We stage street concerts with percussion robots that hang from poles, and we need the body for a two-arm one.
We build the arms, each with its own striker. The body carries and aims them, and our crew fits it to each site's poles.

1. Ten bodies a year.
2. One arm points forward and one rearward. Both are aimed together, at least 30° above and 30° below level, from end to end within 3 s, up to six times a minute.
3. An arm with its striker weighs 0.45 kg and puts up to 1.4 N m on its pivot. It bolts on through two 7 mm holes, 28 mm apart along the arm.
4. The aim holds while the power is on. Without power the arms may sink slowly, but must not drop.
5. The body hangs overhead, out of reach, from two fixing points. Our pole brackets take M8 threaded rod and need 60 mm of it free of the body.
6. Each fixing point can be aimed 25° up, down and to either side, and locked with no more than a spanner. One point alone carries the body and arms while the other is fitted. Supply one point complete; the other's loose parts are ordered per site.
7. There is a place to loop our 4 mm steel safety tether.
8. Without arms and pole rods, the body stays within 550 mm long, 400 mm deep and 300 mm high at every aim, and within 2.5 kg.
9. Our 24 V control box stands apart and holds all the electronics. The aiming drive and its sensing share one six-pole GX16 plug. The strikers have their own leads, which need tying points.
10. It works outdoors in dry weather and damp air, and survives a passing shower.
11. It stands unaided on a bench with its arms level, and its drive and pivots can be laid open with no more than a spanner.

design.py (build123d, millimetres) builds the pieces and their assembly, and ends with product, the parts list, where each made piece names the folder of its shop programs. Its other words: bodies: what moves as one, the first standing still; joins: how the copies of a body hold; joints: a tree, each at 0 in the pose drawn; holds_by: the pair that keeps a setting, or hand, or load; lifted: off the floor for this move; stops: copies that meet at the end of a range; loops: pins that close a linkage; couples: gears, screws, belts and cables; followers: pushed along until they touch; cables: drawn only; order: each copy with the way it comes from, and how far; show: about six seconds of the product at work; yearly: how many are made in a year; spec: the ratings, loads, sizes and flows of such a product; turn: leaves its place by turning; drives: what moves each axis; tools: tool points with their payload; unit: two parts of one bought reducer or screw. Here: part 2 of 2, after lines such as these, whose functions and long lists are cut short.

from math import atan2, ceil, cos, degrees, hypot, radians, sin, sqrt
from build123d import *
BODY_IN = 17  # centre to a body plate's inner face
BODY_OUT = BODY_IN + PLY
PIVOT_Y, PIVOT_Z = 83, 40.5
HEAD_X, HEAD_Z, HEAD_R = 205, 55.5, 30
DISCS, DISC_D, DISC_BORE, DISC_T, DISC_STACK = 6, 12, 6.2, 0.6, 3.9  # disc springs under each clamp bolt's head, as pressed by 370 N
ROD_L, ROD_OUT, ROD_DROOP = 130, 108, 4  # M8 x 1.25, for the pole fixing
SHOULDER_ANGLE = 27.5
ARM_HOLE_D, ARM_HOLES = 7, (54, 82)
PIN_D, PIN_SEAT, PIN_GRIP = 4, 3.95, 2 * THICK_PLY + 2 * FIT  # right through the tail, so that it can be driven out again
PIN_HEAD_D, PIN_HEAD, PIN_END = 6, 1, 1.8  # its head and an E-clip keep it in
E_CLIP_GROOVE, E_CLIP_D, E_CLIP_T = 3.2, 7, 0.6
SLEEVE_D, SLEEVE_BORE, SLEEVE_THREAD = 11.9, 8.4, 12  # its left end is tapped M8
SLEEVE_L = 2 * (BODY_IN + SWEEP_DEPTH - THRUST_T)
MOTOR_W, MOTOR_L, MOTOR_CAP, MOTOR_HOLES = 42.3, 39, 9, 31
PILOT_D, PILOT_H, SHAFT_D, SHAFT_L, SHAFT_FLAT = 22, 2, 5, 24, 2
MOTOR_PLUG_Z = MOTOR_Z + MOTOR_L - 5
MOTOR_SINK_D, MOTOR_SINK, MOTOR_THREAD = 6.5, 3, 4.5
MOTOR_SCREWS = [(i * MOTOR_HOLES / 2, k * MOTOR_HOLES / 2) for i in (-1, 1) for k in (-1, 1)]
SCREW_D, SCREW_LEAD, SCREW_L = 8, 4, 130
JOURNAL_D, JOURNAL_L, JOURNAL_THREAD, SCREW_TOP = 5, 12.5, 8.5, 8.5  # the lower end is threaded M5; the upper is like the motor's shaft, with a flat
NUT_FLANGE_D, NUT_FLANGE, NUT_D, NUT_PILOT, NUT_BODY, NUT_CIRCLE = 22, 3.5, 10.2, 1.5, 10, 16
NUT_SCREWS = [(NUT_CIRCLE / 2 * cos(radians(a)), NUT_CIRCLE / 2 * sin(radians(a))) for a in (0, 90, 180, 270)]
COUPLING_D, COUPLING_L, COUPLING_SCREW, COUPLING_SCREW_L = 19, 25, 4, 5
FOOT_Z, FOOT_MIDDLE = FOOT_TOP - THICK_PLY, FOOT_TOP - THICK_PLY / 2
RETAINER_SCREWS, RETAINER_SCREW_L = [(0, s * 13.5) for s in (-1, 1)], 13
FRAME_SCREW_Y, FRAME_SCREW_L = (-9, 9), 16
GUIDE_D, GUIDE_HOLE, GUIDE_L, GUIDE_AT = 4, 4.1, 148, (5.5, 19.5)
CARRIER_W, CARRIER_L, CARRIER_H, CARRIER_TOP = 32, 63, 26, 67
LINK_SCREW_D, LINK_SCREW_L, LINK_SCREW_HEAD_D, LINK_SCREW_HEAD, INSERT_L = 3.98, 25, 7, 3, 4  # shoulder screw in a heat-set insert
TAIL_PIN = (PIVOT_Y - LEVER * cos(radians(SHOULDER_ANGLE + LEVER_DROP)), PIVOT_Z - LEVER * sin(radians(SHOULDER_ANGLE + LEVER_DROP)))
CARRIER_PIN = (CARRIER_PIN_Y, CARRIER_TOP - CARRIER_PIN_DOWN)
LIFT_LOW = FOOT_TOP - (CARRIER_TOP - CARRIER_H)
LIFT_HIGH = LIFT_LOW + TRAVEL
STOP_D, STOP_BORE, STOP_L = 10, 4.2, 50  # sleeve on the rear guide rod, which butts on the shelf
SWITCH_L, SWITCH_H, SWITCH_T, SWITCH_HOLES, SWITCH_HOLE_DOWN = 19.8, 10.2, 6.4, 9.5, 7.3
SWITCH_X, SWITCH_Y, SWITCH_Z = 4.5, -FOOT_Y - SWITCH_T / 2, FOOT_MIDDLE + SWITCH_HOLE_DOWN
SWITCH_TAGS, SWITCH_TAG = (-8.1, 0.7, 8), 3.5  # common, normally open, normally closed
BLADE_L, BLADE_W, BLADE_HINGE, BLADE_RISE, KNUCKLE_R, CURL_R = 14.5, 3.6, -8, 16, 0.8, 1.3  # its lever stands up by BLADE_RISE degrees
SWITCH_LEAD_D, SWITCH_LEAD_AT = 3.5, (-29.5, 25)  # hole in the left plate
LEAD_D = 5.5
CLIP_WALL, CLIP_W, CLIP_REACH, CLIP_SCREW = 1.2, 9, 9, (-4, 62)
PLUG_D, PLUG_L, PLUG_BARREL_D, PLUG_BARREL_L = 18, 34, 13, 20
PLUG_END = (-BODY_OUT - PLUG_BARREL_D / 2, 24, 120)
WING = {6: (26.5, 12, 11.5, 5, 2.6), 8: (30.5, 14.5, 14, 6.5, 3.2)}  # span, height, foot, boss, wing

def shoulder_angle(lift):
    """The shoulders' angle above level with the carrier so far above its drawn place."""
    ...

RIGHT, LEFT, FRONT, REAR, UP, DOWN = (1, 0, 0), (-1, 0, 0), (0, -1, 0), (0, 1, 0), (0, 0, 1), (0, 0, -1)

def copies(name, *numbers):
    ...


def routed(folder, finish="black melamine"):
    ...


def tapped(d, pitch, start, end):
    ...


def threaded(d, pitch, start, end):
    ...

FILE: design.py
def shoulder_steps(n):
    """Builds shoulder n (1 front, 2 rear) on the bench, slides it onto its stud and swings its link into the carrier."""
    way = (-1, 1)[n - 1]
    a, b = (way, 0, 0), (-way, 0, 0)
    return [
        {"group": f"shoulder {n}", "steps": [
            {"put": [f"Shoulder layer A-{n}"]},
            {"put": [f"Pivot bush-{2 * n - 1}"], "from": a, "travel": 20},
            {"put": copies("Dowel", 2 * n - 1, 2 * n), "from": b, "travel": 20},
            {"put": [f"Shoulder layer B-{n}"], "from": b, "travel": 30},
            {"put": [f"Pivot bush-{2 * n}"], "from": b, "travel": 20},
            {"put": [f"Link-{n}"], "from": (0, -way, 0), "travel": 30},
            {"put": [f"Link pin-{n}"], "from": a, "travel": 35},
            {"put": [f"E-clip-{n}"], "from": (0, -way, 0), "travel": 10},
        ]},
        {"put": [f"@shoulder {n}"], "turn": {"at": (0, way * PIVOT_Y, PIVOT_Z), "axis": b, "angle": 25}, "from": RIGHT, "travel": 70},
        {"put": [f"Link screw-{n}"], "from": RIGHT, "travel": 35},
    ]


def root_steps(n):
    """Bolts leg n (1 left, 2 right) to its body plate."""
    out, inward = ((LEFT, RIGHT), (RIGHT, LEFT))[n - 1]
    return [
        {"put": [("Left body plate-1", "Right body plate-1")[n - 1]], "from": inward, "travel": 15},
        {"put": [f"Washer M8-{2 * n - 1}"], "from": out, "travel": 10},
        {"put": [f"Root bolt-{n}"], "from": out, "travel": 38},
        {"put": [f"Washer M8-{2 * n}"], "from": inward, "travel": 20},
        {"put": [f"Lock nut M8-{n}"], "from": inward, "travel": 20},
    ]


def stainless(name):
    return {"bought": name, "finish": "stainless steel", "material": "stainless steel 304"}


MOTOR = "stepper motor NEMA 17, 39 long, 200 steps, 0.9 A, 0.36 N m"
LEAD_SCREW = "lead screw Tr8x4, two starts, 130 long, ends turned to 5 with M5 and flat, with flanged nut"
SWITCH = "lever micro switch 20 x 10 x 6.4, sealed, 5 V 0.1 A, trips at 1.5 of 4 mm"
CLAMP_BOLTS = copies("Upper clamp bolt", 1, 2) + copies("Lower clamp bolt", 1, 2)
ROD_WAY = (cos(radians(ROD_DROOP)), 0, -sin(radians(ROD_DROOP)))
SHOULDER_RANGE = [shoulder_angle(lift) - SHOULDER_ANGLE for lift in (LIFT_HIGH, LIFT_LOW)]
ARM_POINT = (PIVOT_Y + ARM_HOLES[1] * cos(radians(SHOULDER_ANGLE)), PIVOT_Z + ARM_HOLES[1] * sin(radians(SHOULDER_ANGLE)))
ARM_MOMENT = 1.4  # N m: an arm of 0.45 kg at 300 mm
ARM_LOAD = round(ARM_MOMENT * 1000 / 9.81 / ARM_HOLES[1], 2)
THRUST, PEAK_THRUST, LIFT_SPEED = 140, 250, 24  # 0.2 N m at 360 rpm and 0.36 N m holding, through the screw at 45 %
AIMS = (0, -4, 26, 12, 24, 0)
CLIP_LOOP = (-BODY_OUT - CLIP_WALL - LEAD_D / 2, CLIP_SCREW[0] - CLIP_REACH)
HARNESS = [(-32, -23, 35.5), *[(*CLIP_LOOP, CLIP_SCREW[1] + k * CLIP_W / 2) for k in (-1, 0, 1)], (-30.5, -12, 87), (-32, -3, 108), (PLUG_END[0], 14, 119)]
MOTOR_LEAD = [(0, -32, 199.5), (-4, -53.5, 187.5), (-11, -69, 167), (-18, -77.5, 146), (-26, -79.5, 116), (-33, -77.5, 82), (-38.5, -73, 50), (-38.5, -61, 33), (-36, -42, 29)]
MOTOR_CORES = (("red", 0, 0.9), ("blue", 1.3, -0.2), ("green", -1.3, -0.2), ("black", 0, -1))  # colour, across, up


def wire(d, finish, points, across, up):
    """A wire that runs through these points, then inside the wrap, shifted by across and up, and enters the plug."""
    way = [["frame", p] for p in points] + [["frame", (x + across, y, z + up)] for x, y, z in [*HARNESS, PLUG_END]]
    return {"d": d, "finish": finish, "through": way[:-1] + [way[-1] + [REAR]]}


def motor_core(colour, across, up):
    return wire(1.4, f"{colour} plastic", [(x + across, y, z + up) for x, y, z in [(0, 0.2 - MOTOR_W / 2, MOTOR_PLUG_Z), *MOTOR_LEAD]], across, up)


def switch_core(tag, side):
    """From a tag of the home switch, through the left plate and into the motor lead's wrap."""
    x, z = SWITCH_X + tag, SWITCH_Z - SWITCH_H - SWITCH_TAG
    y, hole = SWITCH_LEAD_AT[0], SWITCH_LEAD_AT[1] + 0.7 * side
    points = [(x, SWITCH_Y, z), (x - 4, SWITCH_Y, z - 2 + 1.5 * side), (-12, y, hole - 2.5), (-BODY_IN, y, hole - 0.3), (-BODY_OUT, y, hole), (-31 + 1.3 * side, y + 1, hole + 4)]
    return wire(1.2, "black plastic", points, 1.4 * side, 1.3)


product = {
    "name": "V4 percussion robot",
    "yearly": 10,
    "pieces": {
        "Left body plate": routed("left_body_plate"),
        "Right body plate": routed("right_body_plate"),
        "Motor shelf": routed("motor_shelf", "plywood"),
        "Bearing plate": routed("bearing_plate"),
        "Bearing retainer": {"folder": "bearing_retainer", "material": "stainless steel 304", "finish": "stainless steel"},
        "Truss plate": routed("truss_plate"),
        "Brace": routed("brace", "plywood"),
        "Root block": routed("root_block", "plywood"),
        "Shoulder layer A": routed("shoulder_layer_a", "plywood"),
        "Shoulder layer B": routed("shoulder_layer_b", "plywood"),
        "Ball": {"folder": "ball", "material": "beech", "finish": "beech"},
        "Pivot bush": {"folder": "pivot_bush", "material": "acetal (POM)", "finish": "white plastic"},
        "Pivot sleeve": {"folder": "pivot_sleeve", "material": "stainless steel 303", "finish": "stainless steel",
                         "threads": [tapped(8, 1.25, (0, 0, SLEEVE_L / 2), (0, 0, SLEEVE_L / 2 - SLEEVE_THREAD))]},
        "Guide bush": {"folder": "guide_bush", "material": "brass C360", "finish": "brass"},
        "Carrier": {"folder": "carrier", "material": "PETG", "finish": "#26282a plastic"},
        "Link": {"folder": "link", "material": "phosphor bronze", "finish": "blackened steel"},
        "Motor": {"bought": MOTOR, "finish": "black paint", "material": "steel", "grams": 262,
                  "threads": [tapped(3, 0.5, (x, y, a), (x, y, b)) for x, y in MOTOR_SCREWS for a, b in ((0, MOTOR_THREAD), (MOTOR_L - 2, 6))]},
        "Motor shaft": {"bought": MOTOR, "finish": "stainless steel", "material": "steel", "grams": 10},
        "Motor case screw": {"bought": "ISO7045 M3x30"},
        "Motor plug": {"bought": "motor plug, 4-pole, keyed, 2 A", "finish": "#c9cbbd plastic", "material": "PA6", "grams": 0.5},
        "Coupling": {"bought": "beam coupling 19 x 25, both bores 5", "finish": "black paint", "material": "aluminium", "grams": 14,
                     "threads": [tapped(4, 0.7, (0, COUPLING_D / 2, z), (0, SHAFT_D / 2, z)) for z in (COUPLING_SCREW, COUPLING_L - COUPLING_SCREW)]},
        "Lead screw": {**stainless(LEAD_SCREW), "grams": 36, "threads": [threaded(JOURNAL_D, 0.8, (0, 0, 0), (0, 0, JOURNAL_THREAD))]},
        "Lead nut": {"bought": LEAD_SCREW, "finish": "brass", "material": "brass", "grams": 12,
                     "threads": [tapped(3, 0.5, (x, y, 0), (x, y, NUT_FLANGE)) for x, y in NUT_SCREWS]},
        "Bearing inner ring": {"bought": "BEARING 625"},  # sealed on both sides
        "Bearing outer ring": {"bought": "BEARING 625"},
        "Stop sleeve": {"bought": f"spacer {STOP_BORE} x {STOP_D} x {STOP_L}", "finish": "aluminium", "material": "aluminium", "grams": 8.7},
        "Guide rod": {"bought": f"ground guide shaft {GUIDE_D} h6 x {GUIDE_L}", "finish": "stainless steel", "material": "stainless steel 420", "grams": 14},
        "Home switch": {"bought": SWITCH, "finish": "black plastic", "material": "PA6", "grams": 2},
        "Switch lever": {**stainless(SWITCH), "grams": 0.2},
        "Cable clip": {"bought": f"P-clip for a {LEAD_D} mm cable", "finish": "black plastic", "material": "PA6", "grams": 0.8},
        "Plug saddle": {**stainless(f"two-hole saddle clip for {PLUG_BARREL_D} mm"), "grams": 4},
        "Plug": {"bought": "cable plug GX16, 6-pole, 4 A", "finish": "chrome", "material": "zinc", "grams": 15},
        "Dowel": {"bought": "fluted dowel 6 x 20", "finish": "beech", "material": "beech", "grams": 0.4},
        # The links' eyes are greased
        "Link pin": {**stainless(f"headed pin {PIN_D} x {PIN_GRIP + PIN_END:g}, grooved for an E-clip"), "grams": 3.4},
        "E-clip": stainless(f"DIN6799 {E_CLIP_GROOVE}"),
        "Link screw": {**stainless("shoulder screw 4 x 25, M3, with nylon patch"), "grams": 3.5,
                       "threads": [threaded(3, 0.5, (0, 0, -LINK_SCREW_L), (0, 0, -LINK_SCREW_L - INSERT_L))]},
        "Insert": {"bought": "INSERT M3x4"},
        "Mounting rod": {"bought": f"threaded rod M8 x {ROD_L}, property class 8.8", "finish": "zinc steel", "material": "bolt steel 23MnB4", "grams": 41,
                         "threads": [threaded(8, 1.25, (0, 0, 0), (0, 0, -ROD_L))]},
        "Rod nut": {"bought": "ISO4032 M8"},
        # Every metal thread without a nylon ring takes a drop of removable threadlocker, except the clamp's wing nuts, which their springs keep tight
        "Tie bolt": {"bought": "ISO4017 M8x85"},
        "Root bolt": {"bought": "ISO4017 M8x35"},
        "Pivot bolt": {"bought": "ISO4017 M8x75"},
        # The clamp bolts' heads stand on their springs, just clear of the counterbores, where a spanner holds them
        "Upper clamp bolt": {"bought": "ISO4017 M6x75"},
        "Lower clamp bolt": {"bought": "ISO4017 M6x70"},
        "Disc springs": {"bought": f"stack of {DISCS} disc springs 12 x 6.2 x 0.6 in series, each 0.85 high, 5.1 free, 460 N flat", "finish": "stainless steel",
                         "material": "stainless spring steel 301", "grams": 2.4},
        "Washer M8": {"bought": "ISO7089 M8"},
        "Washer M6": {"bought": "ISO7089 M6"},
        "Thrust washer": {**stainless("large washer ISO 7093, 8.4 x 24 x 2"), "grams": 6.3},
        "Lock nut M8": {"bought": "ISO7040 M8"},
        "Lock nut M5": {"bought": "ISO7040 M5"},
        "Nut M6": {"bought": "ISO4032 M6"},
        "Wing nut M8": {"bought": "wing nut M8, American form", "finish": "zinc steel", "material": "steel", "grams": 10,
                        "threads": [tapped(8, 1.25, (0, 0, 0), (0, 0, WING[8][3]))]},
        "Wing nut M6": {"bought": "wing nut M6, American form", "finish": "zinc steel", "material": "steel", "grams": 6,
                        "threads": [tapped(6, 1, (0, 0, 0), (0, 0, WING[6][3]))]},
        "Motor screw": stainless("ISO4762 M3x10"),
        "Nut screw": {**stainless("ISO4762 M3x20"), "finish": "blackened steel"},  # with a nylon patch instead, as threadlocker cracks PETG
        "Coupling screw": {"bought": "ISO4026 M4x5", "finish": "zinc steel"},  # each bears on a flat
        "Frame screw": stainless(f"TAPPING 2.9x{FRAME_SCREW_L}"),
        "Retainer screw": stainless(f"TAPPING 2.9x{RETAINER_SCREW_L}"),
        "Switch screw": stainless("TAPPING 2.2x13"),
        "Clip screw": stainless("TAPPING 2.9x9.5"),
    },
    "bodies": {
        "frame": ["Left body plate-1", "Right body plate-1"],
        "spindle": ["Motor shaft-1", "Coupling-1", "Lead screw-1", "Bearing inner ring-1", "Lock nut M5-1", *copies("Coupling screw", 1, 2)],
        "carrier": ["Carrier-1", "Lead nut-1", *copies("Nut screw", 1, 2, 3, 4), *copies("Guide bush", 1, 2), *copies("Link screw", 1, 2), *copies("Insert", 1, 2)],
        "front link": ["Link-1"],
        "rear link": ["Link-2"],
        "front shoulder": ["Shoulder layer A-1", "Shoulder layer B-1", *copies("Dowel", 1, 2), "Link pin-1", "E-clip-1", *copies("Pivot bush", 1, 2)],
        "rear shoulder": ["Shoulder layer A-2", "Shoulder layer B-2", *copies("Dowel", 3, 4), "Link pin-2", "E-clip-2", *copies("Pivot bush", 3, 4)],
        "mount": ["Ball-1", "Mounting rod-1", "Rod nut-1"],
        "switch lever": ["Switch lever-1"],
    },
    # Glue is epoxy, and holds on cut wood only, not on the melamine
    "joins": [
        *[[cross, plate, "glue"] for n in (1, 2) for cross in (f"Brace-{n}", *copies("Root block", 2 * n - 1, 2 * n)) for plate in copies("Truss plate", 2 * n - 1, 2 * n)],
        *[[nut, "Truss plate-1", "glue"] for nut in copies("Nut M6", 1, 2, 3, 4)],
        *[[dowel, f"Shoulder layer {hand}-{n}", "glue"] for n in (1, 2) for dowel in copies("Dowel", 2 * n - 1, 2 * n) for hand in "AB"],
        *[[f"Pivot bush-{2 * n - k}", f"Shoulder layer {hand}-{n}", "press"] for n in (1, 2) for k, hand in ((1, "A"), (0, "B"))],
        *[[bush, "Carrier-1", "press"] for bush in copies("Guide bush", 1, 2)],
        *[[f"Link pin-{n}", f"Shoulder layer {hand}-{n}", "press"] for n in (1, 2) for hand in "AB"],
        *[[insert, "Carrier-1", "press"] for insert in copies("Insert", 1, 2)],  # set in hot
        ["Bearing outer ring-1", "Bearing plate-1", "glue"],
        *[[rod, "Bearing plate-1", "glue"] for rod in copies("Guide rod", 1, 2)],  # the carrier and the shelf align them while it sets
        ["Stop sleeve-1", "Motor shelf-1", "glue"],
        ["Mounting rod-1", "Ball-1", "glue"],
        ["Plug-1", "Plug saddle-1", "clamp"],
        ["Motor plug-1", "Motor-1", "press"],  # it clicks over a ramp in the motor's socket
    ],
    "joints": [
        # In the last third of the lift the noses reach below the soles: that part is for the robot on its pole
        {"name": "lift", "type": "slide", "on": "frame", "moves": "carrier", "at": (0, 0, CARRIER_TOP), "axis": UP, "range": [LIFT_LOW, LIFT_HIGH]},
        {"name": "screw", "type": "hinge", "on": "frame", "moves": "spindle", "at": (0, 0, FOOT_Z), "axis": UP},
        {"name": "front shoulder", "type": "hinge", "on": "frame", "moves": "front shoulder", "at": (0, -PIVOT_Y, PIVOT_Z), "axis": LEFT, "range": SHOULDER_RANGE},
        {"name": "rear shoulder", "type": "hinge", "on": "frame", "moves": "rear shoulder", "at": (0, PIVOT_Y, PIVOT_Z), "axis": RIGHT, "range": SHOULDER_RANGE},
        {"name": "front link", "type": "hinge", "on": "carrier", "moves": "front link", "at": (0, -CARRIER_PIN[0], CARRIER_PIN[1]), "axis": LEFT},
        {"name": "rear link", "type": "hinge", "on": "carrier", "moves": "rear link", "at": (0, *CARRIER_PIN), "axis": RIGHT},
        # The clamp is aimed with the robot lifted onto its pole. Its bolts have no spacers, as the plates must close on the ball.
        # Each wing nut is screwed up until its springs lie flat and it goes hard, and no further, then half a turn back: 370 N a bolt.
        {"name": "clamp", "type": "ball", "on": "frame", "moves": "mount", "at": (HEAD_X, 0, HEAD_Z), "axis": ROD_WAY,
         "range": {"tilt": [-29, 29], "lean": [-26, 34], "turn": [-180, 180]}, "holds_by": ["Truss plate-4", "Ball-1"], "lifted": True},
        {"name": "home", "type": "hinge", "on": "frame", "moves": "switch lever", "at": (SWITCH_X + BLADE_HINGE, SWITCH_Y, SWITCH_Z), "axis": REAR, "range": [0, BLADE_RISE]},
    ],
    "loops": [
        {"between": ["front link", "front shoulder"], "at": (0, -TAIL_PIN[0], TAIL_PIN[1]), "axis": RIGHT},
        {"between": ["rear link", "rear shoulder"], "at": (0, *TAIL_PIN), "axis": RIGHT},
    ],
    "couples": [{"follows": "screw", "drive": "lift", "ratio": -360 / SCREW_LEAD, "between": ["Lead screw-1", "Lead nut-1"], "unit": True}],
    "followers": [{"joint": "home", "between": ["Switch lever-1", "Carrier-1"], "toward": -1}],
    "stops": [
        {"joint": "lift", "at": LIFT_LOW, "between": ["Carrier-1", "Bearing plate-1"]},
        {"joint": "lift", "at": LIFT_HIGH, "between": ["Guide bush-2", "Stop sleeve-1"]},
    ],
    "drives": [{"joint": "lift", "by": ["Motor-1", "Motor shaft-1"], "rated": THRUST, "peak": PEAK_THRUST, "speed": LIFT_SPEED, "brake": False}],
    "tools": [
        {"on": "Shoulder layer A-1", "at": (0, -ARM_POINT[0], ARM_POINT[1]), "payload_kg": ARM_LOAD},
        {"on": "Shoulder layer A-2", "at": (0, *ARM_POINT), "payload_kg": ARM_LOAD},
    ],
    #   24 V, 2 A from the power box, through a 1.6 A fuse and a latching stop switch, to a TMC2209 driver module (100 uF).
    #   Motor: coil A (red, blue) on poles 1 and 2, coil B (green, black) on poles 3 and 4; 0.25 mm2 cores in black spiral wrap.
    #   It takes 0.9 A (9.7 W) while it moves and 0.3 A (1.1 W) at rest. The controller lets it move for 15 s in any minute at most:
    #   3.2 W on average, which warms it by about 30 K through the open front, rear and top.
    #   5 V, 1 mA from the microcontroller's pull-up: pole 5, the home switch's closed contact, pole 6, 0 V; a broken lead reads as home.
    #   There is no brake and no encoder: steps are counted from the home switch, and without power loaded arms may sink slowly to the stop sleeve.
    #   The arms' strikers don't pass this plug: their leads come from the control box's MOSFET board, and are tied to the left plate's holes.
    "cables": [
        wire(LEAD_D, "black rubber", MOTOR_LEAD, 0, 0),
        *[motor_core(*core) for core in MOTOR_CORES],
        *[switch_core(tag, side) for tag, side in zip(SWITCH_TAGS[::2], (1, -1))],
    ],
    "order": [
        # The left side is the base, and everything is fastened to it as it comes
        {"put": ["Truss plate-1"]},
        {"put": copies("Nut M6", 1, 2, 3, 4), "from": FRONT, "travel": 10},
        {"put": ["Brace-1", *copies("Root block", 1, 2)], "from": REAR, "travel": 15},
        {"put": ["Truss plate-2"], "from": REAR, "travel": 15},
        *root_steps(1),
        {"put": copies("Washer M8", 5, 6), "from": LEFT, "travel": 10},
        {"put": copies("Pivot bolt", 1, 2), "from": LEFT, "travel": 80},
        {"put": copies("Thrust washer", 1, 2), "from": RIGHT, "travel": 70},
        {"put": copies("Pivot sleeve", 1, 2), "from": RIGHT, "travel": 70},
        {"group": "drive", "steps": [
            {"put": ["Lead screw-1"]},
            {"put": ["Bearing inner ring-1", "Bearing outer ring-1"], "from": DOWN, "travel": 20},
            {"put": ["Lock nut M5-1"], "from": DOWN, "travel": 15},
            {"put": ["Bearing plate-1"], "from": UP, "travel": 130},
            {"put": ["Bearing retainer-1"], "from": DOWN, "travel": 15},
            {"put": copies("Retainer screw", 1, 2), "from": DOWN, "travel": 20},
            {"put": ["Home switch-1", "Switch lever-1"], "from": FRONT, "travel": 10},
            {"put": copies("Switch screw", 1, 2), "from": FRONT, "travel": 20},
            {"put": copies("Guide rod", 1, 2), "from": UP, "travel": 20},
            {"group": "carrier", "steps": [
                {"put": ["Carrier-1"]},
                {"put": copies("Insert", 1, 2), "from": LEFT, "travel": 10},
                {"put": copies("Guide bush", 1, 2), "from": UP, "travel": 20},
                {"put": ["Lead nut-1"], "from": DOWN, "travel": 25},
                {"put": copies("Nut screw", 1, 2, 3, 4), "from": UP, "travel": 25},
            ]},
            {"put": ["@carrier"], "from": UP, "travel": 135},
            {"put": ["Coupling-1"], "from": UP, "travel": 15},
            {"put": ["Coupling screw-1"], "from": RIGHT, "travel": 10},
            {"group": "motor", "steps": [
                {"put": ["Motor-1", "Motor shaft-1"]},
                {"put": copies("Motor case screw", 1, 2, 3, 4), "from": UP, "travel": 35},
                {"put": ["Motor shelf-1"], "from": DOWN, "travel": 30},
                {"put": copies("Motor screw", 1, 2, 3, 4), "from": DOWN, "travel": 15},
                {"put": ["Stop sleeve-1"], "from": DOWN, "travel": 10},
            ]},
            {"put": ["@motor"], "from": UP, "travel": 60},
        ]},
        {"put": ["@drive"], "from": RIGHT, "travel": 50},
        {"put": copies("Frame screw", 1, 2, 3, 4), "from": LEFT, "travel": 20},
        # The housings have now set the drive's length, and only then is the motor's shaft locked in the coupling
        {"put": ["Coupling screw-2"], "from": RIGHT, "travel": 10},
        *shoulder_steps(1),
        *shoulder_steps(2),
        {"put": copies("Thrust washer", 3, 4), "from": RIGHT, "travel": 35},
        {"group": "right side", "steps": [
            {"put": ["Truss plate-3"]},
            {"put": ["Brace-2", *copies("Root block", 3, 4)], "from": FRONT, "travel": 15},
            {"group": "mount", "steps": [
                {"put": ["Ball-1"]},
                {"put": ["Mounting rod-1"], "from": ROD_WAY, "travel": 50},
                {"put": ["Rod nut-1"], "from": [-v for v in ROD_WAY], "travel": 20},
            ]},
            {"put": ["@mount"], "from": FRONT, "travel": 30},
            {"put": ["Truss plate-4"], "from": FRONT, "travel": 15},
            {"put": copies("Washer M6", 5, 6, 7, 8), "from": REAR, "travel": 10},
            {"put": copies("Disc springs", 1, 2, 3, 4), "from": REAR, "travel": 10},
            {"put": CLAMP_BOLTS, "from": REAR, "travel": 80},
            {"put": copies("Washer M6", 1, 2, 3, 4), "from": FRONT, "travel": 20},
            {"put": copies("Wing nut M6", 1, 2, 3, 4), "from": FRONT, "travel": 20},
            *root_steps(2),
        ]},
        {"put": ["@right side"], "from": RIGHT, "travel": 50},
        {"put": ["Washer M8-7"], "from": LEFT, "travel": 10},
        {"put": ["Tie bolt-1"], "from": LEFT, "travel": 95},
        {"put": copies("Wing nut M8", 1, 2, 3), "from": RIGHT, "travel": 25},
        {"put": ["Motor plug-1"], "from": FRONT, "travel": 10},
        {"put": ["Plug-1", "Cable clip-1"], "from": LEFT, "travel": 15},
        {"put": ["Plug saddle-1"], "from": LEFT, "travel": 20},
        {"put": copies("Clip screw", 1, 2, 3), "from": LEFT, "travel": 15},
    ],
    "show": [
        {"move": {"clamp.tilt": 14, "clamp.lean": 14}, "seconds": 0.5},
        {"move": {"clamp.tilt": 0, "clamp.lean": 0}, "seconds": 0.5},
        *[{"move": {"lift": lift}, "seconds": ceil(10 * abs(lift - was) / LIFT_SPEED) / 10} for was, lift in zip(AIMS, AIMS[1:])],
    ],
    "spec": {
        "grams": 1750,
        "volts": 24,
        "mates": [["Motor shelf-1", "NEMA 17"], ["Mounting rod-1", "M8"]],
        "work": [{"drive": "lift", "by": "motor", "out": "front shoulder", "travel": 67, "newtons": 2 * ARM_MOMENT * 1000, "rated": THRUST}],
        "loads": [{"joint": joint, "newton_metres": moment} for joint, moment in (("front shoulder", ARM_MOMENT), ("rear shoulder", ARM_MOMENT), ("clamp", 5.1))],
    },
}
